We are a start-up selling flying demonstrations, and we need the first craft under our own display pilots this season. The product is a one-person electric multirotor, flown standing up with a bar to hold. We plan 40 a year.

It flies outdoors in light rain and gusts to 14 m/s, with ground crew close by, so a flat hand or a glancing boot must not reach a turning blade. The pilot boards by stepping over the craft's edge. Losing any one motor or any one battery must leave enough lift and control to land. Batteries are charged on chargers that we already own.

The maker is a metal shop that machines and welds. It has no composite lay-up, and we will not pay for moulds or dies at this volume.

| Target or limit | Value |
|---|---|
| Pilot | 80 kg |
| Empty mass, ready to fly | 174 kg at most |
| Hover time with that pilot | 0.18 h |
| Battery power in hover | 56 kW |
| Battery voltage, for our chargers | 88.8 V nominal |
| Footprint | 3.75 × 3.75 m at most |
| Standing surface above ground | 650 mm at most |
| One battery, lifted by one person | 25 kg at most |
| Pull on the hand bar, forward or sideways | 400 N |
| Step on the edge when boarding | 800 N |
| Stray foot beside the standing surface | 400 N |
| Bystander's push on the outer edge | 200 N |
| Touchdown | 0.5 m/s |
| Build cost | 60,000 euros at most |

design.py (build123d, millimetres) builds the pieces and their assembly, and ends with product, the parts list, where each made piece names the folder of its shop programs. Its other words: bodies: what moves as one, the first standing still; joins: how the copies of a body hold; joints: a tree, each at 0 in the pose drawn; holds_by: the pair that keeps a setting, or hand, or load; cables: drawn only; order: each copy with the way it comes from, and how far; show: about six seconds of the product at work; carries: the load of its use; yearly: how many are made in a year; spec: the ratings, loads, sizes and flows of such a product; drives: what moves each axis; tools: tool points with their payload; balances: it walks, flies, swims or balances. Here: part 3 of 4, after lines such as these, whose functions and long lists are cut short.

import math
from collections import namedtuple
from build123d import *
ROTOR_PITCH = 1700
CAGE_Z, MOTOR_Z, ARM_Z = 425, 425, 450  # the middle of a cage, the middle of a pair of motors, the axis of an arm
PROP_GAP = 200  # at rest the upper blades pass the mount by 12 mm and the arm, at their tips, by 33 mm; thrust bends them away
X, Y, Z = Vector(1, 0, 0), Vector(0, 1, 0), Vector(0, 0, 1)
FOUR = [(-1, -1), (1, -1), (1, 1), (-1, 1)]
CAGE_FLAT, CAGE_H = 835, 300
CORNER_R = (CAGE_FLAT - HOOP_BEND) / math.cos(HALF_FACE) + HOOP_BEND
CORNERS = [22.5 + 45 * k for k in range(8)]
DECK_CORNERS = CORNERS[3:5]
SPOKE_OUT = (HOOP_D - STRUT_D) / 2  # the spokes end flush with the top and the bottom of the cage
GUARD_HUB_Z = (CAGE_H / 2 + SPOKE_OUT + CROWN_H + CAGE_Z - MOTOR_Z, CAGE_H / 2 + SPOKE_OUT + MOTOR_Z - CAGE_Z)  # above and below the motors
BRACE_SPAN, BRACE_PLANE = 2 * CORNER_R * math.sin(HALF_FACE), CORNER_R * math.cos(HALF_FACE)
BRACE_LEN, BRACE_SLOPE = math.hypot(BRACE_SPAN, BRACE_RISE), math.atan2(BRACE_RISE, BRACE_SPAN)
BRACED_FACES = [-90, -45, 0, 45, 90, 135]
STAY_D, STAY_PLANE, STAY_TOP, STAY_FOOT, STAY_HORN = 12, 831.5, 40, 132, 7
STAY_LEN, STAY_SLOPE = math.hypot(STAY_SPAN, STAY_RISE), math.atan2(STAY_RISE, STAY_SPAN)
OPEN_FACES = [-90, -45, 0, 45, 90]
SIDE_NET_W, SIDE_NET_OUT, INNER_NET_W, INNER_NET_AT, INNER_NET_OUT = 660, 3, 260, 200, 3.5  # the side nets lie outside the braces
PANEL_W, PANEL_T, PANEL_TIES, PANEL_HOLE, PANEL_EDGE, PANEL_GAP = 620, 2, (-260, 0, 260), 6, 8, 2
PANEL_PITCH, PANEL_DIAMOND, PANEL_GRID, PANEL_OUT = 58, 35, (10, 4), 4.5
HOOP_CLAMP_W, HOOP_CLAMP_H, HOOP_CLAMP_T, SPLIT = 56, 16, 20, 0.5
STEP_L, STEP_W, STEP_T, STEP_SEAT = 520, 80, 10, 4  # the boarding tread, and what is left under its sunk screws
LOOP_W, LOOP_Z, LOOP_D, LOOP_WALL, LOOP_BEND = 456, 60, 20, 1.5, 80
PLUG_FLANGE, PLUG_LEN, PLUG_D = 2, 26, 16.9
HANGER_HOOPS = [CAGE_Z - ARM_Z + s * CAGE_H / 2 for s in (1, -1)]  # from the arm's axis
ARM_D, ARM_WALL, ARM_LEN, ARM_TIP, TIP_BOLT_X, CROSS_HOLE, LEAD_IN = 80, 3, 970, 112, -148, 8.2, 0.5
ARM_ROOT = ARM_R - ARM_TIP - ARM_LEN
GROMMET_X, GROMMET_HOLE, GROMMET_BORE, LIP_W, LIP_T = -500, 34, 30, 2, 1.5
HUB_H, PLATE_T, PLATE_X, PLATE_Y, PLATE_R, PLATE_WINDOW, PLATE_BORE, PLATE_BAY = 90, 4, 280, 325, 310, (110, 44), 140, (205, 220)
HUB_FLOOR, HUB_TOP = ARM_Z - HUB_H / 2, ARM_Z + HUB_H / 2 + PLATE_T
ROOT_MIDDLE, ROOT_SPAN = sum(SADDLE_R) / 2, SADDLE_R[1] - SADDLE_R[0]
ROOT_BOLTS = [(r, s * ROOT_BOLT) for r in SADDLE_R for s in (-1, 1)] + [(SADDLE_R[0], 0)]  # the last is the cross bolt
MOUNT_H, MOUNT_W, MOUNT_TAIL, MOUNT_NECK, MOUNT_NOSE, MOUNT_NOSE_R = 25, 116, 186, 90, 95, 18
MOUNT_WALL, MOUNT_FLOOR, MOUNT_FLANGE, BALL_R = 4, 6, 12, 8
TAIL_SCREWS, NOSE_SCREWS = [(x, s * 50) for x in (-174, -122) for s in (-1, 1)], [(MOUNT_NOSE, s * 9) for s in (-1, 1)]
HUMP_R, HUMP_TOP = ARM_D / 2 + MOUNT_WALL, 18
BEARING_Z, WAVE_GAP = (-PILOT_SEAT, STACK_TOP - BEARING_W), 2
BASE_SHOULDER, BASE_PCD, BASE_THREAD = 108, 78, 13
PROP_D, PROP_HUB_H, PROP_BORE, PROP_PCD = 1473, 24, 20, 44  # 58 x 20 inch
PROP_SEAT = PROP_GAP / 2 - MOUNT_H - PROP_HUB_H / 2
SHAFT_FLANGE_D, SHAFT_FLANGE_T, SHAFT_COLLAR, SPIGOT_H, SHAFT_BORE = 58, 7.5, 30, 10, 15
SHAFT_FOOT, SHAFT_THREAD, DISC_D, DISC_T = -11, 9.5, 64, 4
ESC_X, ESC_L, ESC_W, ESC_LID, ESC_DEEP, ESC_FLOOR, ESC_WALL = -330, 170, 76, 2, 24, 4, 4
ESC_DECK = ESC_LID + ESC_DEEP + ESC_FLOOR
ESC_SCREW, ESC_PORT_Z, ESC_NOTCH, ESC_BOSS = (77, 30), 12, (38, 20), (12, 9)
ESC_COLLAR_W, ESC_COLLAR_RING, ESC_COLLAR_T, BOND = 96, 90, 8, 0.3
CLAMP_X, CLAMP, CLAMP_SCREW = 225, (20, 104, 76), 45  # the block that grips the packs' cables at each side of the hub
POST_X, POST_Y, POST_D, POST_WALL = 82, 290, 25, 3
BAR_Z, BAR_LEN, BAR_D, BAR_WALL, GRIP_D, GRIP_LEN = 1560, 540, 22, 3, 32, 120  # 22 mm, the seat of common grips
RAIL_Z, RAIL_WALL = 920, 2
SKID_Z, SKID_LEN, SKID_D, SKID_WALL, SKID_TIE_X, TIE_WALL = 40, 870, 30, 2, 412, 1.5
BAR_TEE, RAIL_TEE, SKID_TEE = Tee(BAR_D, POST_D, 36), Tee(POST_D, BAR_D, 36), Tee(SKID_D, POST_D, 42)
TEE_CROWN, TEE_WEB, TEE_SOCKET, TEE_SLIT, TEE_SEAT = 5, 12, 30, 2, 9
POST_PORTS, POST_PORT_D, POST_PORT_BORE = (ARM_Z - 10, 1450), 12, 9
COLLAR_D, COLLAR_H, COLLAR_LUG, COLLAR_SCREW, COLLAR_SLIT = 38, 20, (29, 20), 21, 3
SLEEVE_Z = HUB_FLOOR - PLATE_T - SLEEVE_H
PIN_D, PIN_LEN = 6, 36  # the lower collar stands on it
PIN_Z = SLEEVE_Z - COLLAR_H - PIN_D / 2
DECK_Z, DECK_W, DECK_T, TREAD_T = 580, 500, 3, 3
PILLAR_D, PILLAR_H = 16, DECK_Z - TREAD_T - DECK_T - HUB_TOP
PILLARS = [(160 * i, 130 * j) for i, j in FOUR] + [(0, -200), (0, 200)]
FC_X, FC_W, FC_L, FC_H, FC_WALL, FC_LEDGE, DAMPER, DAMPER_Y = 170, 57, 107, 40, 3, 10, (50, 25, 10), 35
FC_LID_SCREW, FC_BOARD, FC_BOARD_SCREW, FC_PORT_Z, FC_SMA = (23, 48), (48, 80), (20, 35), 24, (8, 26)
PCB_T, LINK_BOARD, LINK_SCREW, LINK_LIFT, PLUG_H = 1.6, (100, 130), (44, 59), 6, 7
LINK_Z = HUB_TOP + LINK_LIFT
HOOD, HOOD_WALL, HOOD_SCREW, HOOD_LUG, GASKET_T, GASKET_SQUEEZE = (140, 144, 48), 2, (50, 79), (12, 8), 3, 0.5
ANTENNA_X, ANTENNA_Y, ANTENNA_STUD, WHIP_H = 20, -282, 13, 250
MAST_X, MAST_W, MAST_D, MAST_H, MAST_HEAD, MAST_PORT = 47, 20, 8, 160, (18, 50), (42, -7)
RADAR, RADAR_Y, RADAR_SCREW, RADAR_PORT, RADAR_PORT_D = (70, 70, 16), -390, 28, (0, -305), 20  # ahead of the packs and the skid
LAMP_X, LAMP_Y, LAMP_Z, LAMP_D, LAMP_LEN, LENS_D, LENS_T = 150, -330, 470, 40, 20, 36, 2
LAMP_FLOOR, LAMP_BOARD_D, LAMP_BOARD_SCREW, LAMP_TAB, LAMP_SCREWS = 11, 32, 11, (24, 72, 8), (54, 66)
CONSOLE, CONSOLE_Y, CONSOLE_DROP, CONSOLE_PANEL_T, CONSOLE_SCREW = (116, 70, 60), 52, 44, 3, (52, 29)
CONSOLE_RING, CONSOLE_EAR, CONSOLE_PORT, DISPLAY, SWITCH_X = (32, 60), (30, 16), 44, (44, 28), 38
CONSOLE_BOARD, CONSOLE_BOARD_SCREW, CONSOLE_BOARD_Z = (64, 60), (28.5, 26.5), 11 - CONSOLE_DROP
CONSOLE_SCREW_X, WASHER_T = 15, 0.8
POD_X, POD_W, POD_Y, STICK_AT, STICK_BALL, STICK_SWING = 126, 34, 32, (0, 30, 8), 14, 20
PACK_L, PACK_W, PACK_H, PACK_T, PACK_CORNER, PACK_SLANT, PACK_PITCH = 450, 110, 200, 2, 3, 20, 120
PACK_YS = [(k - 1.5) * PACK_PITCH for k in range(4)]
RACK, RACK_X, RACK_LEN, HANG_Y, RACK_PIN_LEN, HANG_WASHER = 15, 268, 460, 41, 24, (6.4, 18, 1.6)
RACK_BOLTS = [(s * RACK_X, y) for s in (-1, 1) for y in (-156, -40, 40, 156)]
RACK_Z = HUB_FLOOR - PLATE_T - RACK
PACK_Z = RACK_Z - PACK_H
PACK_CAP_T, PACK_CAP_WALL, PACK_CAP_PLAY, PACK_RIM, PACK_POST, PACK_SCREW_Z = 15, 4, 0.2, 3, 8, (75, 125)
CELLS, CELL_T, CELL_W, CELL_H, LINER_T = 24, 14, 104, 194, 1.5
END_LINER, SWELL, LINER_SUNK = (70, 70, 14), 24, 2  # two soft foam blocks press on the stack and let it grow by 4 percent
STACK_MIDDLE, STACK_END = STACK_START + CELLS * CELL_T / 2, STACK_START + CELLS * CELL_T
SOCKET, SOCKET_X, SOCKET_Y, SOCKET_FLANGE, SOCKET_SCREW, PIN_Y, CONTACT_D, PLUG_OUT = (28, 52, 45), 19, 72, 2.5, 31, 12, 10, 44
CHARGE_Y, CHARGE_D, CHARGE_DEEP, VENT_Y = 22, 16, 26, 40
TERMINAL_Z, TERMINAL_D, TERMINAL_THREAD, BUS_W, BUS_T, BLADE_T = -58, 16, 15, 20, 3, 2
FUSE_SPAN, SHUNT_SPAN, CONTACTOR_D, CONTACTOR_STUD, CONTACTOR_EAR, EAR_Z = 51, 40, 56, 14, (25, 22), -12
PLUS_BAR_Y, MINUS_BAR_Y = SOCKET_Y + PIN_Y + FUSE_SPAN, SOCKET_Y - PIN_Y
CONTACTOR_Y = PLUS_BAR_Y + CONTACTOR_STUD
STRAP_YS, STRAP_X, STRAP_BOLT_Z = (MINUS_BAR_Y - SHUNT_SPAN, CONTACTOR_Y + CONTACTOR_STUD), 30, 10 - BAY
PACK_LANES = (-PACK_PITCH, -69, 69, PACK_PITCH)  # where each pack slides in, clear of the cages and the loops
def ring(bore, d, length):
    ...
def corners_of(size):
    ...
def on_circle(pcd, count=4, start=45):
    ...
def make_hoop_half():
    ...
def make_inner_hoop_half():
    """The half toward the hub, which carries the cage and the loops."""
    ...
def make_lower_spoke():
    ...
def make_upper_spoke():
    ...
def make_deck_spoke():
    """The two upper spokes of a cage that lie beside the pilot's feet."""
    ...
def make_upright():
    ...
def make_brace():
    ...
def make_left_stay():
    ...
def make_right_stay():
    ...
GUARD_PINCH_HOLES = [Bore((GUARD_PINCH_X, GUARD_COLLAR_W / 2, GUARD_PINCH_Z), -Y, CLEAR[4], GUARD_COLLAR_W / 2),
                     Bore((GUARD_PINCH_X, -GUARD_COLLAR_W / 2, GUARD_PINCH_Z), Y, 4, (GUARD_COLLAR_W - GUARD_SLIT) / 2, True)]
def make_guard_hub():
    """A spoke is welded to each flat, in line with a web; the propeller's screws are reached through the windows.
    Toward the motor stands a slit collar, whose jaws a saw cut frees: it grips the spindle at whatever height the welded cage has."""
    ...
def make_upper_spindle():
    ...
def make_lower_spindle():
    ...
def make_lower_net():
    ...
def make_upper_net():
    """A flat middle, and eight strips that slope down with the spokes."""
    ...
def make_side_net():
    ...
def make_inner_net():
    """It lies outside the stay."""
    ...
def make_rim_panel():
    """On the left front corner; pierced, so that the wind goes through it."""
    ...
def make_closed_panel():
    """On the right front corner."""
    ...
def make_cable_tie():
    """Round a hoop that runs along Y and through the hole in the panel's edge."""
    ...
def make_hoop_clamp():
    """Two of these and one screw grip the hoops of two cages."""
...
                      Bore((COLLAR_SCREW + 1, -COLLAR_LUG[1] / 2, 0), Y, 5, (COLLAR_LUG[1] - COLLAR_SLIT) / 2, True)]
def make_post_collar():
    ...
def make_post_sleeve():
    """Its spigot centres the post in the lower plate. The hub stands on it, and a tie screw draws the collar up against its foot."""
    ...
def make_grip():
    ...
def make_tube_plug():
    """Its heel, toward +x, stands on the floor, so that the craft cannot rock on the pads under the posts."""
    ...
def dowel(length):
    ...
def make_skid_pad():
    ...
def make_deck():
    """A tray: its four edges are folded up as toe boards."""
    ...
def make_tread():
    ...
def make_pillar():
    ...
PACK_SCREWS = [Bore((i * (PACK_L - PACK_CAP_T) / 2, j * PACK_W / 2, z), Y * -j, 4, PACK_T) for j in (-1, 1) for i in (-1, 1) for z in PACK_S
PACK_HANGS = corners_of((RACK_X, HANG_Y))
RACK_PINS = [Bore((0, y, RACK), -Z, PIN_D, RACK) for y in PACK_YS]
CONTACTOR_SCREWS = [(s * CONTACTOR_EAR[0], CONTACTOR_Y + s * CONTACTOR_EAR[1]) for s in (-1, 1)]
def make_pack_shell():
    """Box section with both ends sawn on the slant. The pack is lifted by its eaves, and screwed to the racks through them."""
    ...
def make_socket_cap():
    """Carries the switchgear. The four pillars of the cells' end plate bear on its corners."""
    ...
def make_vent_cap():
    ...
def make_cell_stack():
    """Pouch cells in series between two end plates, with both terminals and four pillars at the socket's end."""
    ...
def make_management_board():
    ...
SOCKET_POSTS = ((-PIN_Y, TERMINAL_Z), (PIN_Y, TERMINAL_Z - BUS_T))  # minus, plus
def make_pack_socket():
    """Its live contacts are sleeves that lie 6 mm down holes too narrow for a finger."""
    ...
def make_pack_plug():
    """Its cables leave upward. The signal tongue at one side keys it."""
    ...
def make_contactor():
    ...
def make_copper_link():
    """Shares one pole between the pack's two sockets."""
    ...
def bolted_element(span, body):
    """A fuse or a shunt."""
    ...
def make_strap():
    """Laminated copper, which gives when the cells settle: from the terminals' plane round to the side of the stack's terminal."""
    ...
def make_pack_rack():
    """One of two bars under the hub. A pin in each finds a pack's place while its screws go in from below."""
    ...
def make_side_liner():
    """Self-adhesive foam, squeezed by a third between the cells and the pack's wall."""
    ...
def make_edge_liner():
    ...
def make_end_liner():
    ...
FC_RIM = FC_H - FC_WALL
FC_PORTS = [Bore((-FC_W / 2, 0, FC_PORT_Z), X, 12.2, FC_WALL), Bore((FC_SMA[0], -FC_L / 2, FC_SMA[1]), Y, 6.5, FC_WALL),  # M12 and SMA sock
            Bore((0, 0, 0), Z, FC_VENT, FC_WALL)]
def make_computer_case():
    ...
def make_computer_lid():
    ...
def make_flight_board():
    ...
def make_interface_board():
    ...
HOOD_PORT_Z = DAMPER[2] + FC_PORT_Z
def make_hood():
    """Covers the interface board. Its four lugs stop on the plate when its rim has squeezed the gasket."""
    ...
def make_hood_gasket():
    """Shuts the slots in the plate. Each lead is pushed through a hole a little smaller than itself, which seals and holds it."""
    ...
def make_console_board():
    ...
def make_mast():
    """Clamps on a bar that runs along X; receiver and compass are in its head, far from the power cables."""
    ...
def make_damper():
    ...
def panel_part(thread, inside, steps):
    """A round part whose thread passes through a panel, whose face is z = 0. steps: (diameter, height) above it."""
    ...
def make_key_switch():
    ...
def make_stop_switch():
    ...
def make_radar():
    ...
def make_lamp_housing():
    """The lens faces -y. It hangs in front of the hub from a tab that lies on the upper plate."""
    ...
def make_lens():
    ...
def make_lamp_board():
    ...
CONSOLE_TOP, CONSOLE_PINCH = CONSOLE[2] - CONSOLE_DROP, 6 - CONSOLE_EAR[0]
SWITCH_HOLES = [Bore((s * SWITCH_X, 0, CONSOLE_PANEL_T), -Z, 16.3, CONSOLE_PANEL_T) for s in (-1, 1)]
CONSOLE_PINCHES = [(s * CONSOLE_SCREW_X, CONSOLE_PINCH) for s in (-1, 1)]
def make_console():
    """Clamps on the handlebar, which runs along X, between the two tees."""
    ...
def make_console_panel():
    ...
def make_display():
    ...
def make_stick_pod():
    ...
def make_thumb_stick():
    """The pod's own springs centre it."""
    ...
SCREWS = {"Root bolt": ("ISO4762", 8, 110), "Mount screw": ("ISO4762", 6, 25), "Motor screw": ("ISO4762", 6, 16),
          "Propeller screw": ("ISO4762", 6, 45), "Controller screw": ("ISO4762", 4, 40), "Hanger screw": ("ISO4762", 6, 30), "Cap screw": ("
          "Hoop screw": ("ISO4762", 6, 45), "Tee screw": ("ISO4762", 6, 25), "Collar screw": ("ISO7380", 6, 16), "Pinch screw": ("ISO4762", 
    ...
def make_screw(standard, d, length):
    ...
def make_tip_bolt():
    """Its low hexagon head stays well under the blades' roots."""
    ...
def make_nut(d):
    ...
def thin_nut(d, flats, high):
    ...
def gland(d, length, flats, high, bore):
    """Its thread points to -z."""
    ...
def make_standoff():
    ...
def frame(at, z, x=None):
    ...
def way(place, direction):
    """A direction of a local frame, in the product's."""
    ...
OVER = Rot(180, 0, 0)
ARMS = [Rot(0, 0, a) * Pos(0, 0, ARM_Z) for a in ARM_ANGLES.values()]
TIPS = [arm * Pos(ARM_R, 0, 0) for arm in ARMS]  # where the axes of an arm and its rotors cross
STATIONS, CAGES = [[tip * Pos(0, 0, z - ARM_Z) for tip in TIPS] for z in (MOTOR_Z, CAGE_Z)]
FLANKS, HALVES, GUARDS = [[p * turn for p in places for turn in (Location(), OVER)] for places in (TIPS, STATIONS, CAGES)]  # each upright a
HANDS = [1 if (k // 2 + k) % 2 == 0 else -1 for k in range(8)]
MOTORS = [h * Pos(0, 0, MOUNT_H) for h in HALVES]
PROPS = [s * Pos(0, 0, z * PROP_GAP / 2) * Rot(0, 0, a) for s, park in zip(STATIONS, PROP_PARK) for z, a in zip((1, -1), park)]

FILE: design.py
ROTORS = [p * (OVER if k % 2 else Location()) * Pos(0, 0, MOUNT_H - PROP_GAP / 2) for k, p in enumerate(PROPS)]
GUARD_HUBS = [h * Pos(0, 0, GUARD_HUB_Z[k % 2]) for k, h in enumerate(HALVES)]
CONTROLLERS = [f * frame((ESC_X, ESC_COLLAR_W / 2, 0), Y, X) for f in FLANKS]
HANGERS = [tip * frame((-CAGE_FLAT, 0, 0), X, Y) for tip in TIPS]
CAPS = [h * frame((0, y, 0), X, Y) for h in HANGERS for y in HANGER_HOOPS]
SEAMS = [Rot(0, 0, 90 * k) * Pos(0, -ROTOR_PITCH / 2, 0) for k in range(4)]  # between cage k and the next
HOOP_CLAMPS = [s * Pos(0, t * LOOP_W / 2, CAGE_Z + z * CAGE_H / 2) for z in (1, -1) for s in SEAMS for t in (-1, 1)]
SIDES = [(k, a) for k in range(4) for a in OPEN_FACES if a or k > 1]  # the two front corners carry panels instead
BAR_TEES = [frame((x, y, BAR_Z), -Z, X * math.copysign(1, y)) for x, y in POSTS]
RAIL_TEES = [frame((x, y, RAIL_Z), Y * -y, Z * math.copysign(1, -x * y)) for x, y in POSTS]
SKID_TEES = [frame((x, y, SKID_Z), Z, X * math.copysign(1, y)) for x, y in POSTS]
CORNER_TEES = [frame((x, y, SKID_Z), Y * -y, X * math.copysign(1, y)) for x, y in corners_of((SKID_TIE_X, POST_Y))]
TEES = [(p, BAR_TEE) for p in BAR_TEES] + [(p, RAIL_TEE) for p in RAIL_TEES] + [(p, SKID_TEE) for p in SKID_TEES + CORNER_TEES]
COLLARS = [frame((x, y, z), Z * math.copysign(1, x * y), X * x) for z in (SLEEVE_Z - COLLAR_H / 2, HUB_TOP + COLLAR_H / 2) for x, y in POSTS]
PACKS = [Pos(0, y, PACK_Z) * Rot(0, 0, 0 if k % 2 else 180) for k, y in enumerate(PACK_YS)]
PACK_ENDS = [p * frame((s * PACK_L / 2, 0, 0), X * s, Y * s) for p in PACKS for s in (1, -1)]
SOCKET_ENDS, VENT_ENDS = PACK_ENDS[::2], PACK_ENDS[1::2]
SOCKETS = [e * Pos(s * SOCKET_X, SOCKET_Y, 0) for e in SOCKET_ENDS for s in (-1, 1)]
CHARGE_SOCKETS, VENTS = [e * Pos(0, CHARGE_Y, 0) for e in SOCKET_ENDS], [e * Pos(0, VENT_Y, 0) for e in VENT_ENDS]
LINKED_Z, STACKED_Z = TERMINAL_Z - BUS_T, TERMINAL_Z - BUS_T - BLADE_T
NUTTED = [(-SOCKET_X, PLUS_BAR_Y), (SOCKET_X, PLUS_BAR_Y), (0, MINUS_BAR_Y), (0, STRAP_YS[0])]
TERMINAL_SCREWS = [*[Pos(x, y, STACKED_Z) * OVER for x, y in NUTTED], *[Pos(0, y, LINKED_Z) * OVER for y in (PLUS_BAR_Y, STRAP_YS[1])],
                   *[Pos(s * SOCKET_X, SOCKET_Y + y, z - thick) * OVER for s in (-1, 1) for (y, z), thick in zip(SOCKET_POSTS, (BUS_T, BLADE_T))],
                   *[frame((STRAP_X + BUS_T, y, STRAP_BOLT_Z), X) for y in STRAP_YS]]
HUB_SIDES = [Rot(0, 0, a) for a in (0, 180)]
RACKS = [side * Pos(RACK_X, 0, RACK_Z) for side in HUB_SIDES]
HANGS = [p * Pos(x, y, PACK_H - PACK_T) * OVER for p in PACKS for x, y in PACK_HANGS]
ESC_SOCKETS = [[c * frame((s * ESC_L / 2, 0, ESC_PORT_Z), X * s, Y * s) for c in CONTROLLERS] for s in (-1, 1)]  # supply, motor
HOOD_GLANDS = [side * frame((HOOD[0] / 2, 0, HUB_TOP + HOOD_PORT_Z), X, Y) for side in HUB_SIDES]
WIRED_POSTS = [Pos(POSTS[k]) * Rot(0, 0, 180 * (POSTS[k][1] > 0)) for k in (0, 1, 3)]
COMPUTERS = [Rot(0, 0, a) * Pos(FC_X, 0, HUB_TOP + DAMPER[2]) for a in (0, 180)]
LAMPS = [Pos(s * LAMP_X, LAMP_Y, LAMP_Z) for s in (-1, 1)]
HANDLEBAR = Pos(0, -POST_Y, BAR_Z)
PANEL = HANDLEBAR * Pos(0, CONSOLE_Y, CONSOLE_TOP)
CONSOLE_GLANDS = [HANDLEBAR * Pos(s * CONSOLE_PORT, CONSOLE_Y, -CONSOLE_DROP) * OVER for s in (-1, 1)]
PODS = [HANDLEBAR * Pos(s * POD_X, 0, 0) for s in (-1, 1)]
MASTS = [side * Pos(MAST_X, -POST_Y, BAR_Z) for side in HUB_SIDES]  # the second, on the back bar
BUS_SOCKETS = [c * frame(FC_PORTS[0].at, -X, Y) for c in COMPUTERS]
AERIAL_SOCKETS = [c * frame(FC_PORTS[1].at, -Y, X) for c in COMPUTERS]


def behind(wall):
    """Where a panel part's nut sits."""
    return Pos(0, 0, -wall) * OVER


if __name__ == "__main__":
    hoop_half, upright, brace, guard_hub = make_hoop_half(), make_upright(), make_brace(), make_guard_hub()
    lower_spoke, upper_spoke, deck_spoke, inner_hoop_half = make_lower_spoke(), make_upper_spoke(), make_deck_spoke(), make_inner_hoop_half()
    stays, spindles = {1: make_left_stay(), -1: make_right_stay()}, (make_upper_spindle(), make_lower_spindle())
    upper_net, lower_net, side_net, inner_net = make_upper_net(), make_lower_net(), make_side_net(), make_inner_net()
    mount, cradle, tip_bolt, cable_tie = make_motor_mount(), make_motor_cradle(), make_tip_bolt(), make_cable_tie()
    hoop_clamp, loop, loop_plug, hanger, hoop_cap = make_hoop_clamp(), make_loop(), make_loop_plug(), make_cage_hanger(), make_hoop_cap()
    root_clamp, arm, grommet, post_grommet = make_root_clamp(), make_arm(), make_grommet(), make_post_grommet()
    base, stator, magnet_ring, bell, shaft = make_motor_base(), make_stator(), make_magnet_ring(), make_bell(), make_shaft()
    spacer, retainer, disc, propellers = make_spacer(), make_retainer(), make_clamp_disc(), {1: propeller(1), -1: propeller(-1)}
    inner_ring, outer_ring, wave_spring = make_bearing_inner_ring(), make_bearing_outer_ring(), make_wave_spring()
    esc_case, esc_lid, power_stage, esc_collar = make_controller_case(), make_controller_lid(), make_power_stage(), make_controller_collar()
    esc_socket, esc_plug, side_liner, edge_liner, end_liner = controller_socket(), controller_plug(), make_side_liner(), make_edge_liner(), make_end_liner()
    wired_post, handlebar, knee_rail, skid_bar, skid_tie = make_wired_post(), make_handlebar(), make_knee_rail(), make_skid_bar(), make_skid_tie()
    bar_tee, rail_tee, skid_tee, post_collar, post_sleeve = make_bar_tee(), make_rail_tee(), make_skid_tee(), make_post_collar(), make_post_sleeve()
    grip, tube_plug, skid_pad, pillar, post_pin = make_grip(), make_tube_plug(), make_skid_pad(), make_pillar(), dowel(PIN_LEN)
    pack_shell, pack_rack, socket_cap, vent_cap, rack_pin = make_pack_shell(), make_pack_rack(), make_socket_cap(), make_vent_cap(), dowel(RACK_PIN_LEN)
    cell_stack, management_board, pack_socket, pack_plug = make_cell_stack(), make_management_board(), make_pack_socket(), make_pack_plug()
    contactor, copper_link, strap, arm_bush, cable_clamp = make_contactor(), make_copper_link(), make_strap(), make_arm_bush(), make_cable_clamp()
    fuse, shunt = bolted_element(FUSE_SPAN, (28, TERMINAL_D, 10)), bolted_element(SHUNT_SPAN, (16, TERMINAL_D, 3))
    small_gland, charge_socket, vent = gland(12, 8, 15, 22, 6.5), panel_part(CHARGE_D, CHARGE_DEEP, [(22, 10)]), panel_part(12, 11, [(17, 7)])
    panel_nut, aerial_nut, switch_nut = thin_nut(12, 18, 6), thin_nut(6.35, 8, 2), thin_nut(16, 24, 8)
    computer_case, computer_lid, flight_board, damper = make_computer_case(), make_computer_lid(), make_flight_board(), make_damper()
    bus_socket, aerial_socket = panel_part(12, 10, [(17, 3), (15, 22)]), panel_part(6.35, 6, [(9, 2), (8, 12)])
    whip, mast, thumb_stick = panel_part(6, ANTENNA_STUD, [(14, 45), (9, 110), (6, WHIP_H)]), make_mast(), make_thumb_stick()
    lamp_housing, lens, lamp_board, stick_pod, standoff = make_lamp_housing(), make_lens(), make_lamp_board(), make_stick_pod(), make_standoff()
    screw, pack_washer = {name: make_screw(*size) for name, size in SCREWS.items()}, ring(*HANG_WASHER)
    root_nut, hoop_nut, console_nut, washer = make_nut(8), make_nut(6), make_nut(4), ring(4.3, 9, WASHER_T)
    levels, upend = (-CAGE_H / 2, CAGE_H / 2), Rot(0, -90, 0)

    assembly = Compound(children=[
        Pos(0, 0, HUB_FLOOR - PLATE_T) * make_lower_plate(),  # Lower plate-1
        Pos(0, 0, HUB_TOP - PLATE_T) * make_upper_plate(),  # Upper plate-1
        Pos(*RADAR_PORT, HUB_FLOOR - PLATE_T) * make_plate_grommet(),  # Plate grommet-1
        *[a * turn * Pos(ROOT_MIDDLE, 0, 0) * root_clamp for turn in (OVER, Location()) for a in ARMS],  # Root clamp
        *[a * arm for a in ARMS],  # Arm
        *[a * frame((ARM_ROOT, 0, 0), X, Y) * arm_bush for a in ARMS],  # Arm bush
        *[a * Pos(r, y, HUB_H / 2 + PLATE_T) * screw["Root bolt"] for a in ARMS for r, y in ROOT_BOLTS],  # Root bolt
        *[a * Pos(r, y, -HUB_H / 2 - PLATE_T) * OVER * root_nut for a in ARMS for r, y in ROOT_BOLTS],  # Root nut
        *[f * Pos(GROMMET_X, 0, 0) * grommet for f in FLANKS],  # Grommet
        *[h * mount for h in HALVES[::2]],  # Motor mount
        *[h * cradle for h in HALVES[1::2]],  # Motor cradle
        *[s * Pos(x, y, z) * screw["Mount screw"] for s in STATIONS for spots, z in ((TAIL_SCREWS, TAIL_SEAT), (NOSE_SCREWS, MOUNT_FLANGE)) for x, y in spots],  # Mount screw
        *[tip * Pos(TIP_BOLT_X, 0, HUMP_R) * tip_bolt for tip in TIPS],  # Tip bolt
        *[tip * OVER * Pos(TIP_BOLT_X, 0, HUMP_R) * root_nut for tip in TIPS],  # Tip nut
        *[m * base for m in MOTORS],  # Motor base
        *[m * Pos(x, y, -MOUNT_FLOOR) * OVER * screw["Motor screw"] for m in MOTORS for x, y in on_circle(BASE_PCD)],  # Motor screw
        *[m * stator for m in MOTORS],  # Stator
        *[m * Pos(0, 0, z) * outer_ring for m in MOTORS for z in BEARING_Z],  # Bearing outer ring
        *[r * Pos(0, 0, z) * inner_ring for r in ROTORS for z in BEARING_Z],  # Bearing inner ring
        *[r * shaft for r in ROTORS],  # Shaft
        *[m * Pos(0, 0, BASE_LAND[1]) * wave_spring for m in MOTORS],  # Wave spring
        *[r * Pos(0, 0, BASE_LAND[0]) * spacer for r in ROTORS],  # Spacer
        *[r * Pos(0, 0, BEARING_Z[0]) * OVER * retainer for r in ROTORS],  # Retainer
        *[r * bell for r in ROTORS],  # Bell
        *[r * magnet_ring for r in ROTORS],  # Magnet ring
        *[p * propellers[1] for p, hand in zip(PROPS, HANDS) if hand > 0],  # Anticlockwise propeller
        *[p * propellers[-1] for p, hand in zip(PROPS, HANDS) if hand < 0],  # Clockwise propeller
        *[r * Pos(0, 0, PROP_SEAT + PROP_HUB_H) * disc for r in ROTORS],  # Clamp disc
        *[r * Pos(x, y, PROP_SEAT + PROP_HUB_H + DISC_T) * screw["Propeller screw"] for r in ROTORS for x, y in on_circle(PROP_PCD)],  # Propeller screw
        *[tip * frame((ESC_X + s * ESC_SCREW[0], 0, 0), X, Y) * esc_collar for tip in TIPS for s in (-1, 1)],  # Controller collar
        *[c * esc_case for c in CONTROLLERS],  # Controller case
        *[c * power_stage for c in CONTROLLERS],  # Power stage
        *[p * esc_socket for p in ESC_SOCKETS[0]],  # Supply socket
        *[p * esc_plug for p in ESC_SOCKETS[0]],  # Supply plug
        *[p * esc_socket for p in ESC_SOCKETS[1]],  # Motor socket
        *[p * esc_plug for p in ESC_SOCKETS[1]],  # Motor plug
        *[c * esc_lid for c in CONTROLLERS],  # Controller lid

        *[c * Pos(x, y, ESC_DECK) * screw["Controller screw"] for c in CONTROLLERS for x, y in corners_of(ESC_SCREW)],  # Controller screw
        *[c * Pos(0, 0, z) * hoop_half for c in CAGES for z in levels],  # Hoop half
        *[c * Pos(0, 0, z) * Rot(0, 0, 180) * inner_hoop_half for c in CAGES for z in levels],  # Inner hoop half
        *[g * guard_hub for g in GUARD_HUBS],  # Guard hub
        *[g * frame(GUARD_PINCH_HOLES[0].at, Y) * screw["Guard screw"] for g in GUARD_HUBS],  # Guard screw
        *[h * spindles[0] for h in HALVES[::2]],  # Upper spindle
        *[h * spindles[1] for h in HALVES[1::2]],  # Lower spindle
        *[c * Pos(0, 0, levels[0] - SPOKE_OUT) * Rot(0, 0, a) * lower_spoke for c in CAGES for a in CORNERS],  # Lower spoke
        *[c * Pos(0, 0, levels[1]) * Rot(0, 0, a) * upper_spoke for c in CAGES for a in CORNERS if a not in DECK_CORNERS],  # Upper spoke
        *[c * Pos(0, 0, levels[1]) * Rot(0, 0, a) * deck_spoke for c in CAGES for a in DECK_CORNERS],  # Deck spoke
        *[c * Rot(0, 0, a) * Pos(CORNER_R, 0, 0) * upend * upright for c in CAGES for a in CORNERS],  # Upright
        *[c * Rot(0, 0, a) * Pos(BRACE_PLANE, 0, 0) * Rot(0, 0, 90 + 4 * a) * Rot(0, -math.degrees(BRACE_SLOPE), 0) * brace for c in CAGES for a in BRACED_FACES],  # Brace
        *[c * Pos(-STAY_PLANE, BRACE_SPAN / 2, -STAY_FOOT) * Rot(0, 0, -90) * Rot(0, -math.degrees(STAY_SLOPE), 0) * stays[1] for c in CAGES],  # Left stay
        *[c * Pos(-STAY_PLANE, -BRACE_SPAN / 2, -STAY_FOOT) * Rot(0, 0, 90) * Rot(0, -math.degrees(STAY_SLOPE), 0) * stays[-1] for c in CAGES],  # Right stay
        *[g * Pos(0, 0, CAGE_H / 2) * upper_net for g in GUARDS[::2]],  # Upper net
        *[g * Pos(0, 0, CAGE_H / 2) * lower_net for g in GUARDS[1::2]],  # Lower net
        *[CAGES[k] * Rot(0, 0, a) * Pos(CAGE_FLAT, 0, 0) * side_net for k, a in SIDES],  # Side net
        *[c * Rot(0, 0, 180) * Pos(CAGE_FLAT, t * INNER_NET_AT, 0) * inner_net for c in CAGES for t in (-1, 1)],  # Inner net
        CAGES[0] * frame((CAGE_FLAT + PANEL_OUT, 0, 0), X, Y) * make_rim_panel(),  # Rim panel-1
        CAGES[1] * frame((CAGE_FLAT + PANEL_OUT, 0, 0), X, Y) * make_closed_panel(),  # Closed panel-1
        *[g * Pos(CAGE_FLAT, y, CAGE_H / 2) * cable_tie for g in GUARDS[:4] for y in PANEL_TIES],  # Cable tie
        *[h * hanger for h in HANGERS],  # Cage hanger
        *[h * frame(HANGER_PINCH_HOLES[0].at, Y) * screw["Hanger screw"] for h in HANGERS],  # Hanger screw
        *[c * hoop_cap for c in CAPS],  # Hoop cap
        *[c * frame(hole.at, Y) * screw["Cap screw"] for c in CAPS for hole in HOOP_CAP_HOLES],  # Cap screw
        *[c * Rot(a, 0, 0) * hoop_clamp for c in HOOP_CLAMPS for a in (90, -90)],  # Hoop clamp
        SEAMS[3] * Pos(0, 0, CAGE_Z + CAGE_H / 2 + HOOP_CLAMP_H) * Rot(0, 0, 90) * make_boarding_tread(),  # Boarding tread-1
        *[c * Pos(0, 0, HOOP_CLAMP_H + STEP_SEAT * (k in (6, 7))) * screw["Hoop screw"] for k, c in enumerate(HOOP_CLAMPS)],  # Hoop screw
        *[c * Pos(0, 0, -HOOP_CLAMP_H) * OVER * hoop_nut for c in HOOP_CLAMPS[:8]],  # Hoop nut
        *[s * Pos(0, 0, LOOP_Z) * Rot(0, 0, 90) * loop for s in SEAMS],  # Loop
        *[c * Pos(0, 0, -HOOP_CLAMP_H - PLUG_FLANGE) * loop_plug for c in HOOP_CLAMPS[8:]],  # Loop plug
        Pos(POSTS[2]) * upend * make_post(),  # Post-1
        *[p * upend * wired_post for p in WIRED_POSTS],  # Wired post
        *[frame((x, y - PIN_LEN / 2, PIN_Z), Y) * post_pin for x, y in POSTS],  # Post pin
        *[p * Pos(0, 0, z) * upend * post_grommet for p in WIRED_POSTS for z in POST_PORTS],  # Post grommet
        *[c * post_collar for c in COLLARS],  # Post collar
        *[c * frame(COLLAR_PINCH_HOLES[0].at, Y) * screw["Pinch screw"] for c in COLLARS],  # Pinch screw
        *[Pos(x, y, SLEEVE_Z) * post_sleeve for x, y in POSTS],  # Post sleeve
        *[Pos(x, y, HUB_FLOOR) * screw["Tie screw"] for x, y in COLLAR_SCREWS],  # Tie screw
        *[Pos(x, y, HUB_TOP - PLATE_T) * OVER * screw["Collar screw"] for x, y in COLLAR_SCREWS],  # Collar screw
        *[Pos(0, s * POST_Y, BAR_Z) * handlebar for s in (-1, 1)],  # Handlebar
        *[Pos(s * POST_X, 0, RAIL_Z) * Rot(0, 0, 90) * knee_rail for s in (-1, 1)],  # Knee rail
        *[Pos(0, s * POST_Y, SKID_Z) * skid_bar for s in (-1, 1)],  # Skid bar
        *[Pos(s * SKID_TIE_X, 0, SKID_Z) * Rot(0, 0, 90) * skid_tie for s in (-1, 1)],  # Skid tie
        *[p * bar_tee for p in BAR_TEES],  # Bar tee
        *[p * rail_tee for p in RAIL_TEES],  # Rail tee
        *[p * skid_tee for p in SKID_TEES],  # Skid tee
        *[p * skid_tee for p in CORNER_TEES],  # Corner tee
        *[p * frame((0, TEE_SEAT, tee_sizes(tee)[1]), Y) * screw["Tee screw"] for p, tee in TEES],  # Tee screw
        *[frame((x, y, BAR_Z), X * x) * grip for x, y in corners_of((BAR_LEN / 2, POST_Y))],  # Grip
        *[frame((x, y, SKID_Z), X * x, -Z) * tube_plug for x, y in corners_of((SKID_LEN / 2, POST_Y))],  # Tube plug
        *[Pos(p) * skid_pad for p in POSTS],  # Skid pad
        *[Pos(x, y, HUB_TOP) * pillar for x, y in PILLARS],  # Pillar
        Pos(0, 0, HUB_TOP + PILLAR_H) * make_deck(),  # Deck-1
        Pos(0, 0, DECK_Z - TREAD_T) * make_tread(),  # Tread-1
        *[frame((x, y, z), Z * s) * screw["Deck screw"] for z, s in ((HUB_TOP - PLATE_T, -1), (DECK_Z - TREAD_T, 1)) for x, y in PILLARS],  # Deck screw
        *[r * pack_rack for r in RACKS],  # Pack rack
        *[r * frame(hole.at, hole.along) * rack_pin for r in RACKS for hole in RACK_PINS],  # Rack pin
        *[Pos(x, y, HUB_FLOOR) * screw["Rack screw"] for x, y in RACK_BOLTS],  # Rack screw
        *[p * pack_shell for p in PACKS],  # Pack shell
        *[p * frame(hole.at, -hole.along) * screw["Pack screw"] for p in PACKS for hole in PACK_SCREWS],  # Pack screw
        *[e * socket_cap for e in SOCKET_ENDS],  # Socket cap
        *[e * vent_cap for e in VENT_ENDS],  # Vent cap
        *[h * pack_washer for h in HANGS],  # Pack washer
        *[h * Pos(0, 0, HANG_WASHER[2]) * screw["Pack bolt"] for h in HANGS],  # Pack bolt
        *[p * cell_stack for p in PACKS],  # Cell stack
        *[p * frame((STACK_MIDDLE, s * CELL_W / 2, PACK_H / 2), Y * s, X) * side_liner for p in PACKS for s in (-1, 1)],  # Side liner
        *[p * frame((STACK_MIDDLE, 0, (PACK_H + s * CELL_H) / 2), Z * s, X) * edge_liner for p in PACKS for s in (-1, 1)],  # Edge liner
        *[e * Pos(0, PACK_H / 2, LINER_SUNK - PACK_CAP_WALL - n * END_LINER[2]) * end_liner for e in VENT_ENDS for n in (2, 1)],  # End liner
        *[p * Pos(STACK_END, 0, sum(STRAP_YS) / 2) * management_board for p in PACKS],  # Management board
        *[s * pack_socket for s in SOCKETS],  # Pack socket
        *[s * Pos(0, t * SOCKET_SCREW, SOCKET_FLANGE) * screw["Socket screw"] for s in SOCKETS for t in (-1, 1)],  # Socket screw
        *[s * Pos(0, 0, SOCKET_FLANGE) * pack_plug for s in SOCKETS],  # Pack plug
        *[p * charge_socket for p in CHARGE_SOCKETS],  # Charge socket
        *[p * behind(PACK_CAP_WALL) * switch_nut for p in CHARGE_SOCKETS],  # Charge nut
        *[p * vent for p in VENTS],  # Pack vent
        *[e * Pos(0, CONTACTOR_Y, 0) * contactor for e in SOCKET_ENDS],  # Contactor
        *[e * Pos(x, y, EAR_Z - 4) * OVER * screw["Contactor screw"] for e in SOCKET_ENDS for x, y in CONTACTOR_SCREWS],  # Contactor screw
        *[e * Pos(0, y, LINKED_Z) * copper_link for e in SOCKET_ENDS for y in (PLUS_BAR_Y, MINUS_BAR_Y)],  # Copper link
        *[e * frame((s * SOCKET_X, PLUS_BAR_Y - FUSE_SPAN / 2, LINKED_Z), -Z, Y) * fuse for e in SOCKET_ENDS for s in (-1, 1)],  # Fuse
        *[e * frame((0, MINUS_BAR_Y - SHUNT_SPAN / 2, LINKED_Z), -Z, Y) * shunt for e in SOCKET_ENDS],  # Shunt
        *[e * Pos(0, y, 0) * strap for e in SOCKET_ENDS for y in STRAP_YS],  # Strap
        *[e * p * screw["Terminal screw"] for e in SOCKET_ENDS for p in TERMINAL_SCREWS],  # Terminal screw
        *[e * Pos(x, y, TERMINAL_Z) * root_nut for e in SOCKET_ENDS for x, y in NUTTED],  # Terminal nut
        *[side * Pos(CLAMP_X, 0, HUB_FLOOR) * cable_clamp for side in HUB_SIDES],  # Cable clamp
        *[Pos(x, y, HUB_FLOOR - PLATE_T) * OVER * screw["Clamp screw"] for x, y in CLAMP_SCREWS],  # Clamp screw
        Pos(0, 0, HUB_TOP) * make_hood_gasket(),  # Hood gasket-1
        Pos(0, 0, HUB_TOP) * make_hood(),  # Hood-1
        *[Pos(x, y, HUB_TOP + HOOD_LUG[1]) * screw["Hood screw"] for x, y in corners_of(HOOD_SCREW)],  # Hood screw
        *[g * small_gland for g in HOOD_GLANDS + CONSOLE_GLANDS],  # Small gland
        *[g * behind(wall) * panel_nut for glands, wall in ((HOOD_GLANDS, HOOD_WALL), (CONSOLE_GLANDS, 3)) for g in glands],  # Small gland nut
        *[p * behind(wall) * panel_nut for parts, wall in ((BUS_SOCKETS, FC_WALL), (VENTS, PACK_CAP_WALL)) for p in parts],  # Panel nut
        Pos(0, RADAR_Y, HUB_FLOOR - PLATE_T) * make_radar(),  # Radar-1
        *[Pos(x, y, HUB_FLOOR) * screw["Radar screw"] for x, y in RADAR_SCREWS],  # Radar screw
        *[c * Pos(0, s * DAMPER_Y, -DAMPER[2]) * damper for c in COMPUTERS for s in (-1, 1)],  # Damper
        *[c * computer_case for c in COMPUTERS],  # Computer case
        *[c * Pos(0, 0, FC_LEDGE) * flight_board for c in COMPUTERS],  # Flight board
        *[c * Pos(x, y, FC_LEDGE + PCB_T) * screw["Board screw"] for c in COMPUTERS for x, y in corners_of(FC_BOARD_SCREW)],  # Board screw
        *[c * Pos(0, 0, FC_RIM) * computer_lid for c in COMPUTERS],  # Computer lid
        *[c * Pos(x, y, FC_H) * screw["Computer screw"] for c in COMPUTERS for x, y in corners_of(FC_LID_SCREW)],  # Computer screw
        *[p * bus_socket for p in BUS_SOCKETS],  # Bus socket
        *[p * aerial_socket for p in AERIAL_SOCKETS],  # Aerial socket
        *[p * behind(FC_WALL) * aerial_nut for p in AERIAL_SOCKETS],  # Aerial nut
        *[Pos(x, y, HUB_TOP) * standoff for x, y in corners_of(LINK_SCREW)],  # Standoff
        Pos(0, 0, LINK_Z) * make_interface_board(),  # Interface board-1
        *[Pos(x, y, LINK_Z + PCB_T) * screw["Board screw"] for x, y in corners_of(LINK_SCREW)],  # Board screw
        *[Pos(x, y, HUB_TOP) * whip for x, y in ANTENNAS],  # Link antenna
        *[p * mast for p in MASTS],  # Satellite antenna
        *[Pos(x, y, HUB_TOP - PLATE_T) * OVER * hoop_nut for x, y in ANTENNAS],  # Antenna nut
        *[p * lamp_housing for p in LAMPS],  # Lamp housing
        *[p * frame((0, LAMP_FLOOR, 0), -Y, X) * lamp_board for p in LAMPS],  # Lamp board
        *[p * frame((s * LAMP_BOARD_SCREW, LAMP_FLOOR - PCB_T, 0), -Y) * screw["Lamp board screw"] for p in LAMPS for s in (-1, 1)],  # Lamp board screw
        *[p * frame((0, 0, 0), Y) * lens for p in LAMPS],  # Lens
        *[Pos(x, y, HUB_TOP + LAMP_TAB[2]) * screw["Lamp screw"] for x, y in LAMP_FIXINGS],  # Lamp screw
        HANDLEBAR * make_console(),  # Console-1
        *[HANDLEBAR * Pos(x, y, 0) * turn * Pos(0, 0, CONSOLE_EAR[1] / 2) * washer for turn in (Location(), OVER) for x, y in CONSOLE_PINCHES],  # Console washer
        *[HANDLEBAR * Pos(x, y, CONSOLE_EAR[1] / 2 + WASHER_T) * screw["Console screw"] for x, y in CONSOLE_PINCHES],  # Console screw
        *[HANDLEBAR * Pos(x, y, -CONSOLE_EAR[1] / 2 - WASHER_T) * OVER * console_nut for x, y in CONSOLE_PINCHES],  # Console nut
        HANDLEBAR * Pos(0, CONSOLE_Y, CONSOLE_BOARD_Z) * make_console_board(),  # Console board-1
        *[HANDLEBAR * Pos(x, CONSOLE_Y + y, CONSOLE_BOARD_Z + PCB_T) * screw["Console board screw"] for x, y in corners_of(CONSOLE_BOARD_SCREW)],  # Console board screw
        PANEL * make_console_panel(),  # Console panel-1
        *[PANEL * Pos(x, y, CONSOLE_PANEL_T) * screw["Panel screw"] for x, y in corners_of(CONSOLE_SCREW)],  # Panel screw
        PANEL * Pos(0, 0, CONSOLE_PANEL_T) * make_display(),  # Display-1
        PANEL * Pos(SWITCH_HOLES[0].at) * make_key_switch(),  # Key switch-1
        PANEL * Pos(SWITCH_HOLES[1].at) * make_stop_switch(),  # Stop switch-1
        *[PANEL * Pos(hole.at) * behind(CONSOLE_PANEL_T) * switch_nut for hole in SWITCH_HOLES],  # Switch nut
        *[p * stick_pod for p in PODS],  # Stick pod
        *[p * Pos(STICK_AT) * thumb_stick for p in PODS],  # Thumb stick
    ])


# ---------------------------------------------------------------- how it is joined and put together
def of(name, k=0, n=1):
    """The k-th set of n copies of a piece."""
    return [f"{name}-{k * n + i + 1}" for i in range(n)]


def one(name, k=0):
    return f"{name}-{k + 1}"


def put(copies, source=Z, travel=60, **more):
    return {"put": [copies] if isinstance(copies, str) else copies, "from": [round(v, 6) for v in source.normalized()], "travel": travel, **more}


def steer(copies, *moves):
    """Goes in by several straight moves, listed from its place outward."""
    return {"put": copies, "path": [[round(v, 3) for v in move] for move in moves]}


def group(name, *steps):
    return {"group": name, "steps": list(steps)}


PROPELLERS = [one("Anticlockwise propeller" if hand > 0 else "Clockwise propeller", HANDS[:k].count(hand)) for k, hand in enumerate(HANDS)]
POST_NAMES = ["Wired post-1", "Wired post-2", "Post-1", "Wired post-3"]
PANELS = ["Rim panel-1", "Closed panel-1"]
joins, order = [], []


def join(kind, first, *others):
    joins.extend([first, other, kind] for other in others)


def hoop_at(cage, level, angle):
    """The half of a hoop (level 0 below, 1 above) that lies at that angle from the arm."""
    return one("Inner hoop half" if math.cos(math.radians(angle)) < 0 else "Hoop half", 2 * cage + level)


def panel_steps(name, nut, places, first, travel=10, nuts_before=0):
    """Each part goes through its panel from outside, and its nut on from behind."""
    return [step for k, place in enumerate(places, first) for step in (put(one(name, k), way(place, Z), 35), put(one(nut, k + nuts_before), way(place, -Z), travel))]


# Screws in metal are set in thread locker; the pack bolts, which are undone for service, have a nylon patch instead.
# The clamps on the arms stay open at their splits, so the tube bears all of the screws' pull: root bolts 13 N m, mount screws 3.5 N m.

# The hub round the arms; a jig holds the arms until the root bolts are in
for k in (0, 1):
    join("press", one("Pack rack", k), *of("Rack pin", k, 4))
    order += [group(f"rack {k}", put(one("Pack rack", k)), put(of("Rack pin", k, 4), -Z))]
join("snap", "Lower plate-1", "Plate grommet-1")
for k in range(4):
    join("clamp", one("Arm", k), one("Root clamp", k + 4))  # the root bolts draw the lower half up against the arm
    join("press", one("Arm", k), one("Arm bush", k))
    join("clamp", POST_NAMES[k], one("Post collar", k), one("Post collar", k + 4))
    join("press", POST_NAMES[k], one("Post pin", k))
    order += [group(f"arm {k}", put(one("Arm", k)), put(one("Arm bush", k), way(ARMS[k], -X), 20)), group(f"post {k}", put(POST_NAMES[k]), put(one("Post pin", k), Y, 40))]
order += [put("Lower plate-1"), put("@rack 0", -Z), put("@rack 1", -Z), put(of("Rack screw", 0, 8)), put("Plate grommet-1"),
          put(of("Post sleeve", 0, 4), -Z), put(of("Post collar", 0, 4), -Z), put(of("Tie screw", 0, 4), Z, 80),
          put("Radar-1", -Z), put(of("Radar screw", 0, 2)), put(of("Cable clamp", 0, 2)), put(of("Clamp screw", 0, 4), -Z),
          put(of("Root clamp", 0, 4), Z, 100), *[put(f"@arm {k}", Z, 100) for k in range(4)], put(of("Root clamp", 1, 4)),
          group("hub top", put("Upper plate-1"), put(of("Post collar", 1, 4)), put(of("Collar screw", 0, 4), -Z), put(of("Pillar", 0, 6)), put(of("Deck screw", 0, 6), -Z),
                put(of("Link antenna", 0, 2)), put(of("Antenna nut", 0, 2), -Z)),
          put("@hub top"), put(of("Root bolt", 0, 20), Z, 130), put(of("Root nut", 0, 20), -Z),
          *[put(f"@post {k}", -Z, 1220) for k in range(4)], *[put(one("Pinch screw", k), way(c, Y), 30) for k, c in enumerate(COLLARS)]]

# Skids
for k, (i, j) in enumerate(FOUR):
    across, along = (j + 1) // 2, (i + 1) // 2
    join("clamp", one("Skid tee", k), POST_NAMES[k], one("Skid bar", across))
    join("clamp", one("Corner tee", k), one("Skid bar", across), one("Skid tie", along))
    join("clamp", one("Bar tee", k), POST_NAMES[k], one("Handlebar", across))
    join("clamp", one("Rail tee", k), POST_NAMES[k], one("Knee rail", along))
    join("glue", one("Skid tee", k), one("Skid pad", k))
    join("press", one("Skid bar", across), one("Tube plug", k))
    join("glue", one("Handlebar", across), one("Grip", k))
TEE_SCREWS = [put(one("Tee screw", k), way(place, Y), 35) for k, (place, _) in enumerate(TEES)]
order += [group("left tie", put("Skid tie-1"), put("Corner tee-1", -Y), put("Corner tee-4", Y)),
          group("right tie", put("Skid tie-2"), put("Corner tee-2", -Y), put("Corner tee-3", Y)),
          group("skids", put("@left tie"), put(of("Skid bar", 0, 2), X), put(["Skid tee-1", "Skid tee-4"], X, 560), put(["Skid tee-2", "Skid tee-3"], X, 400),
                put("@right tie", X), *TEE_SCREWS[12:], put(["Tube plug-1", "Tube plug-4"], -X), put(["Tube plug-2", "Tube plug-3"], X)),
          put("@skids", -Z), *TEE_SCREWS[8:12], put(of("Skid pad", 0, 4), -Z)]

# Avionics, lamps and deck
for k, computer in enumerate(COMPUTERS):
    for damper in of("Damper", k, 2):
        join("glue", damper, "Upper plate-1", one("Computer case", k))
    join("glue", one("Lamp housing", k), one("Lens", k))
    order += [group(f"computer {k}", put(one("Computer case", k)), put(one("Flight board", k)), put(of("Board screw", k, 4)),
                    *panel_steps("Bus socket", "Panel nut", [BUS_SOCKETS[k]], k), *panel_steps("Aerial socket", "Aerial nut", [AERIAL_SOCKETS[k]], k),
                    put(one("Computer lid", k)), put(of("Computer screw", k, 4))),
              put(of("Damper", k, 2)), put(f"@computer {k}", Z, 100),
              group(f"lamp {k}", put(one("Lamp housing", k)), put(one("Lamp board", k), -Y), put(of("Lamp board screw", k, 2), -Y), put(one("Lens", k), -Y)), put(f"@lamp {k}")]
join("glue", "Deck-1", "Tread-1")
order += [put(of("Lamp screw", 0, 4)), put(of("Standoff", 0, 4)), put("Hood gasket-1"), put("Interface board-1"), put(of("Board screw", 2, 4)),
          group("hood", put("Hood-1"), *panel_steps("Small gland", "Small gland nut", HOOD_GLANDS, 0)), put("@hood"), put(of("Hood screw", 0, 4)),
          put("Deck-1"), put(of("Deck screw", 1, 6)), put("Tread-1")]

# Knee rails, handlebar and back bar
join("clamp", "Handlebar-1", "Console-1", "Satellite antenna-1", *of("Stick pod", 0, 2))
join("clamp", "Handlebar-2", "Satellite antenna-2")
join("glue", "Console panel-1", "Display-1")  # by the self-adhesive gasket under its bezel
for k in range(3):
    join("snap", one("Wired post", k), *of("Post grommet", k, 2))
for k in (0, 1):
    order += [group(f"rail {k}", put(one("Knee rail", k)), put(one("Rail tee", k), -Y), put(one("Rail tee", 3 - k), Y)), put(f"@rail {k}", Z, 680)]
order += [*TEE_SCREWS[4:8], *[put(of("Post grommet", k, 2), way(p, Y), 15) for k, p in enumerate(WIRED_POSTS)],
          group("panel", put("Console panel-1"), put(["Display-1", "Key switch-1", "Stop switch-1"]), put(of("Switch nut", 0, 2), -Z)),
          group("console", put("Console-1"), *panel_steps("Small gland", "Small gland nut", CONSOLE_GLANDS, 2),
                put("Console board-1"), put(of("Console board screw", 0, 4)), put("@panel"), put(of("Panel screw", 0, 4))),
          group("handlebar", put("Handlebar-1"), put("@console", X, 340), put(of("Console washer", 0, 2)), put(of("Console screw", 0, 2)),
                put(of("Console washer", 1, 2), -Z), put(of("Console nut", 0, 2), -Z), put("Satellite antenna-1", X, 250), put("Bar tee-1", -X, 220), put("Bar tee-2", X, 220),
                put(["Stick pod-1", "Thumb stick-1"], -X, 170), put(["Stick pod-2", "Thumb stick-2"], X, 170), put("Grip-1", -X, 130), put("Grip-2", X, 130)),
          group("back bar", put("Handlebar-2"), put("Satellite antenna-2", -X, 250), put("Bar tee-4", -X, 220), put("Bar tee-3", X, 220), put("Grip-4", -X, 130), put("Grip-3", X, 130)),
          put("@handlebar"), put("@back bar"), *TEE_SCREWS[:4]]

# Rotor stations
for k, half in enumerate(HALVES):
    up, out, mount_name = way(half, Z), way(half, Y), one("Motor cradle" if k % 2 else "Motor mount", k // 2)
    rings = [[one("Bearing outer ring", 2 * k + i), one("Bearing inner ring", 2 * k + i)] for i in (0, 1)]
    join("glue", one("Motor base", k), one("Stator", k))
    join("press", one("Shaft", k), one("Bell", k), *of("Bearing inner ring", k, 2))
    join("glue", one("Bell", k), one("Magnet ring", k))
    join("glue", one("Controller case", k), one("Power stage", k), one("Supply socket", k), one("Motor socket", k))  # heat-conducting adhesive, and sealant
    join("press", one("Supply socket", k), one("Supply plug", k))  # sprung contacts and the plugs' own latches
    join("press", one("Motor socket", k), one("Motor plug", k))
    join("snap", one("Arm", k // 2), one("Grommet", k))
    order += [group(f"rotor {k}", put(one("Shaft", k)), put(one("Bell", k), up), put(one("Magnet ring", k), -up), put(rings[1], -up), put(one("Spacer", k), -up)),
              group(f"drive {k}", put(one("Motor base", k)), put(one("Stator", k), up), put(one("Wave spring", k), up), put(f"@rotor {k}", up),
                    put(rings[0], -up), put(one("Retainer", k), -up), put(mount_name, -up), put(of("Motor screw", k, 4), -up)),
              group(f"controller {k}", put(one("Controller case", k)), put(one("Power stage", k), -out), put([one("Supply socket", k), one("Motor socket", k)], -out),
                    put(one("Controller lid", k), -out))]  # the lid lies on a bead of sealant, and the screws to the collars hold it
for k, station in enumerate(STATIONS):
    out = way(station, X)
    join("clamp", one("Arm", k), one("Cage hanger", k), one("Motor mount", k))  # the mount's screws draw its cradle up against the arm
    join("glue", one("Arm", k), *of("Controller collar", k, 2))
    order += [put(one("Cage hanger", k), out, 760), put(one("Hanger screw", k), Z, 40), put(one("Controller collar", 2 * k), out, 320), put(one("Controller collar", 2 * k + 1), out, 160)]
    for i in (2 * k, 2 * k + 1):
        side = way(HALVES[i], Y)
        order += [put(one("Grommet", i), side, 30), put(f"@controller {i}", side), put(of("Controller screw", i, 4), side),
                  put(f"@drive {i}", way(HALVES[i], Z)), put(one("Supply plug", i), -out, 15), put(one("Motor plug", i), out, 15)]
    order += [put(one("Tip bolt", k), Z, 120), put(one("Tip nut", k), -Z), put(of("Mount screw", k, 6))]

# Cages: TIG-welded in a jig, painted, and slid over the stations
for k, station in enumerate(STATIONS):
    out = way(station, X)
    for level in (0, 1):
        spokes, hub = of("Upper spoke", k, 6) if level else of("Lower spoke", k, 8), one("Guard hub", 2 * k + 1 - level)
        spokes[3:3], hoop = of("Deck spoke", k, 2) * level, [hoop_at(k, level, a) for a in (0, 180)]
        join("weld", *hoop)
        join("weld", hub, *spokes)
        for spoke, upright, angle in zip(spokes, of("Upright", k, 8), CORNERS):
            join("weld", hoop_at(k, level, angle), spoke, upright)
        join("clamp", hoop[1], one("Cage hanger", k), one("Hoop cap", 2 * k + 1 - level))
        order += [group(f"wheel {k} {level}", put(hub), put(spokes, Z, 30), put(hoop[0], out), put(hoop[1], -out))]
    for brace, face in zip(of("Brace", k, 6), BRACED_FACES):
        join("weld", brace, *[one("Upright", 8 * k + (face // 45 - i) % 8) for i in (0, 1)])
    stay_pair = [one("Left stay", k), one("Right stay", k)]
    for stay_name, corner in zip(stay_pair, (3, 4)):
        join("weld", stay_name, one("Upright", 8 * k + corner), hoop_at(k, 1, 180))
    order += [group(f"cage {k}", put(f"@wheel {k} 0"), put(of("Upright", k, 8), Z, 30), put(of("Brace", k, 6) + stay_pair, Z, 300), put(f"@wheel {k} 1", Z, 30)),
              put(f"@cage {k}", out, 1000), *[step for i, up in ((2 * k, Z), (2 * k + 1, -Z))
              for step in (steer([one("Hoop cap", i)], out * 30, up * 80), steer(of("Cap screw", i, 2), out * 45, up * 80))]]
for k in range(16):  # both hoops lie in a clamp's lower half, and its screw draws the upper half down on them
    join("clamp", one("Hoop clamp", 2 * k + 1), hoop_at(k % 8 // 2, k < 8, 135), hoop_at((k % 8 // 2 + 1) % 4, k < 8, 135))
for k in range(4):
    join("glue", one("Loop", k), *of("Loop plug", k, 2))
    order += [group(f"loop {k}", put(one("Loop", k)), put(of("Loop plug", k, 2)))]
for k, seam in enumerate(SEAMS):
    upper, lower, inward = of("Hoop clamp", k, 4), of("Hoop clamp", k + 4, 4), way(seam, X) * 120
    order += [put(upper[::2]), steer(upper[1::2], -Z * 25, inward, Z * 100), *[put("Boarding tread-1")] * (k == 3), put(of("Hoop screw", k, 2)), steer(of("Hoop nut", k, 2), -Z * 25, inward, Z * 100),
              put(lower[1::2], -Z), steer(lower[::2], Z * 25, inward, -Z * 100), put(f"@loop {k}", -Z), steer(of("Hoop screw", k + 4, 2), Z * 50, inward, -Z * 120)]

# Packs: the switchgear is built on the socket cap and bolted to the cells before both go into the shell
for k, pack in enumerate(PACKS):
    ahead, side, sides, edges = way(pack, X), way(pack, Y), of("Side liner", k, 2), of("Edge liner", k, 2)
    foams, links, straps, bolts, nuts = of("End liner", k, 2), of("Copper link", k, 2), of("Strap", k, 2), of("Terminal screw", k, len(TERMINAL_SCREWS)), of("Terminal nut", k, 4)
    join("glue", one("Cell stack", k), one("Management board", k), *sides, *edges, foams[0])
    join("glue", one("Vent cap", k), foams[1])
    order += [group(f"fuses {k}", put(links[0]), put(of("Fuse", k, 2), -ahead), put(bolts[:2], -ahead), put(nuts[:2], ahead)),
              group(f"shunt {k}", put(one("Shunt", k)), put([links[1], straps[0]], ahead), put(bolts[2:4], -ahead), put(nuts[2:], ahead)),
              group(f"socket end {k}", put(one("Socket cap", k)), steer(of("Pack socket", k, 2), ahead * 62, Z * 60),
                    put(of("Socket screw", k, 4), ahead), *panel_steps("Charge socket", "Charge nut", [CHARGE_SOCKETS[k]], k, 30), put(one("Contactor", k), -ahead, 90),
                    put(of("Contactor screw", k, 2), -ahead), put(f"@fuses {k}", -ahead), put(f"@shunt {k}", -ahead), put(straps[1], -ahead), put(bolts[4:10], -ahead)),
              group(f"vent end {k}", put(one("Vent cap", k)), *panel_steps("Pack vent", "Panel nut", [VENTS[k]], k, nuts_before=2), put(foams[1], ahead)),
              group(f"cells {k}", put(one("Cell stack", k)), put(sides[0], -side), put(sides[1], side), put(edges[0], -Z), put(edges[1]), put(foams[0], -ahead),
                    put(one("Management board", k), ahead), put(f"@socket end {k}", ahead), put(bolts[10:], side)),
              group(f"pack {k}", put(one("Pack shell", k)), put(f"@cells {k}", ahead, PACK_L + 80), put(f"@vent end {k}", -ahead, 100),
                    put(of("Pack screw", 2 * k, 4), -side), put(of("Pack screw", 2 * k + 1, 4), side))]

# Each slides in over the skids in its lane, the outer ones first, and is lifted onto the racks' pins. It is charged where it hangs
for k in (0, 3, 1, 2):
    off_pins, down, across = -Z * (RACK_PIN_LEN - RACK + 1), -Z * (PACK_Z - SKID_Z - POST_D / 2 - 1), Y * (PACK_LANES[k] - PACK_YS[k])
    order += [steer([f"@pack {k}"], *((off_pins, across, down - off_pins) if k in (0, 3) else (down, across)), X * 2100),
              put(of("Pack washer", k, 4), -Z, 100), put(of("Pack bolt", k, 4), -Z, 100)]
for k in range(8):
    join("press", one("Pack socket", k), one("Pack plug", k))  # sprung contacts and the plug's own latch

# Each propeller goes in lengthwise through a side of its cage, and the spindle through the guard's hub; then the nets are tied on
for k, (place, propeller_name) in enumerate(zip(PROPS, PROPELLERS)):
    up, spindle_name = way(HALVES[k], Z), one("Lower spindle" if k % 2 else "Upper spindle", k // 2)
    lengthwise = way(place, X)
    order += [steer([propeller_name], up * (SPIGOT_H + 1), lengthwise * 1660), steer([one("Clamp disc", k)], up * 7, lengthwise * 150),
              put(of("Propeller screw", k, 4), up, 140), put(spindle_name, up, 230), steer([one("Guard screw", k)], way(GUARD_HUBS[k], Y) * 100, up * 60)]
    join("clamp", one("Guard hub", k), spindle_name)
    join("tie", one("Lower net" if k % 2 else "Upper net", k // 2), *[hoop_at(k // 2, 1 - k % 2, a) for a in (0, 180)])
for i, (k, angle) in enumerate(SIDES):
    join("tie", one("Side net", i), hoop_at(k, 0, 0), hoop_at(k, 1, 0))
for k in range(8):
    join("tie", one("Inner net", k), hoop_at(k // 2, 0, 180), hoop_at(k // 2, 1, 180))
for k in range(4):
    for tie in of("Cable tie", k, len(PANEL_TIES)):
        join("tie", tie, hoop_at(k // 2, 1 - k % 2, 0), PANELS[k // 2])
order += [*[put(name, way(cage, X)) for name, cage in zip(PANELS, CAGES)], {"put": of("Cable tie", 0, 4 * len(PANEL_TIES)), "in_place": "tied"},
          *[{"put": of(net, 0, count), "in_place": "tied"} for net, count in (("Upper net", 4), ("Lower net", 4), ("Side net", len(SIDES)), ("Inner net", 8))],
          *[steer([one("Pack plug", k)], way(s, Z) * 20, -Z * 130, way(s, Z) * 1500) for k, s in enumerate(SOCKETS)]]


def lead(d, colour, *corners, place=Location()):
    """A cable along straight runs between corners, each bent at three and a half diameters."""
    points = [(place * Pos(c)).position for c in corners]
    runs = [(b - a).normalized() for a, b in zip(points, points[1:])]
    through = [(points[0], runs[0])]
    for corner, before, after in zip(points[1:], runs, runs[1:]):
        half = math.radians(before.get_angle(after)) / 2
        reach, sag = 3.5 * d * math.tan(half), 3.5 * d * (1 / math.cos(half) - 1)
        if half > 0.01:
            through.append((corner - before * reach, before))
        if half > 0.5:
            through.append((corner + (after - before).normalized() * sag, (before + after).normalized()))
        through.append((corner + after * reach, after))
    through.append((points[-1], runs[-1]))
    return {"d": d, "finish": f"{colour} rubber", "through": [["frame", [round(v, 2) for v in p], [round(v, 4) for v in t]] for p, t in through]}


def at(place, *point):
    return (place * Pos(*point)).position
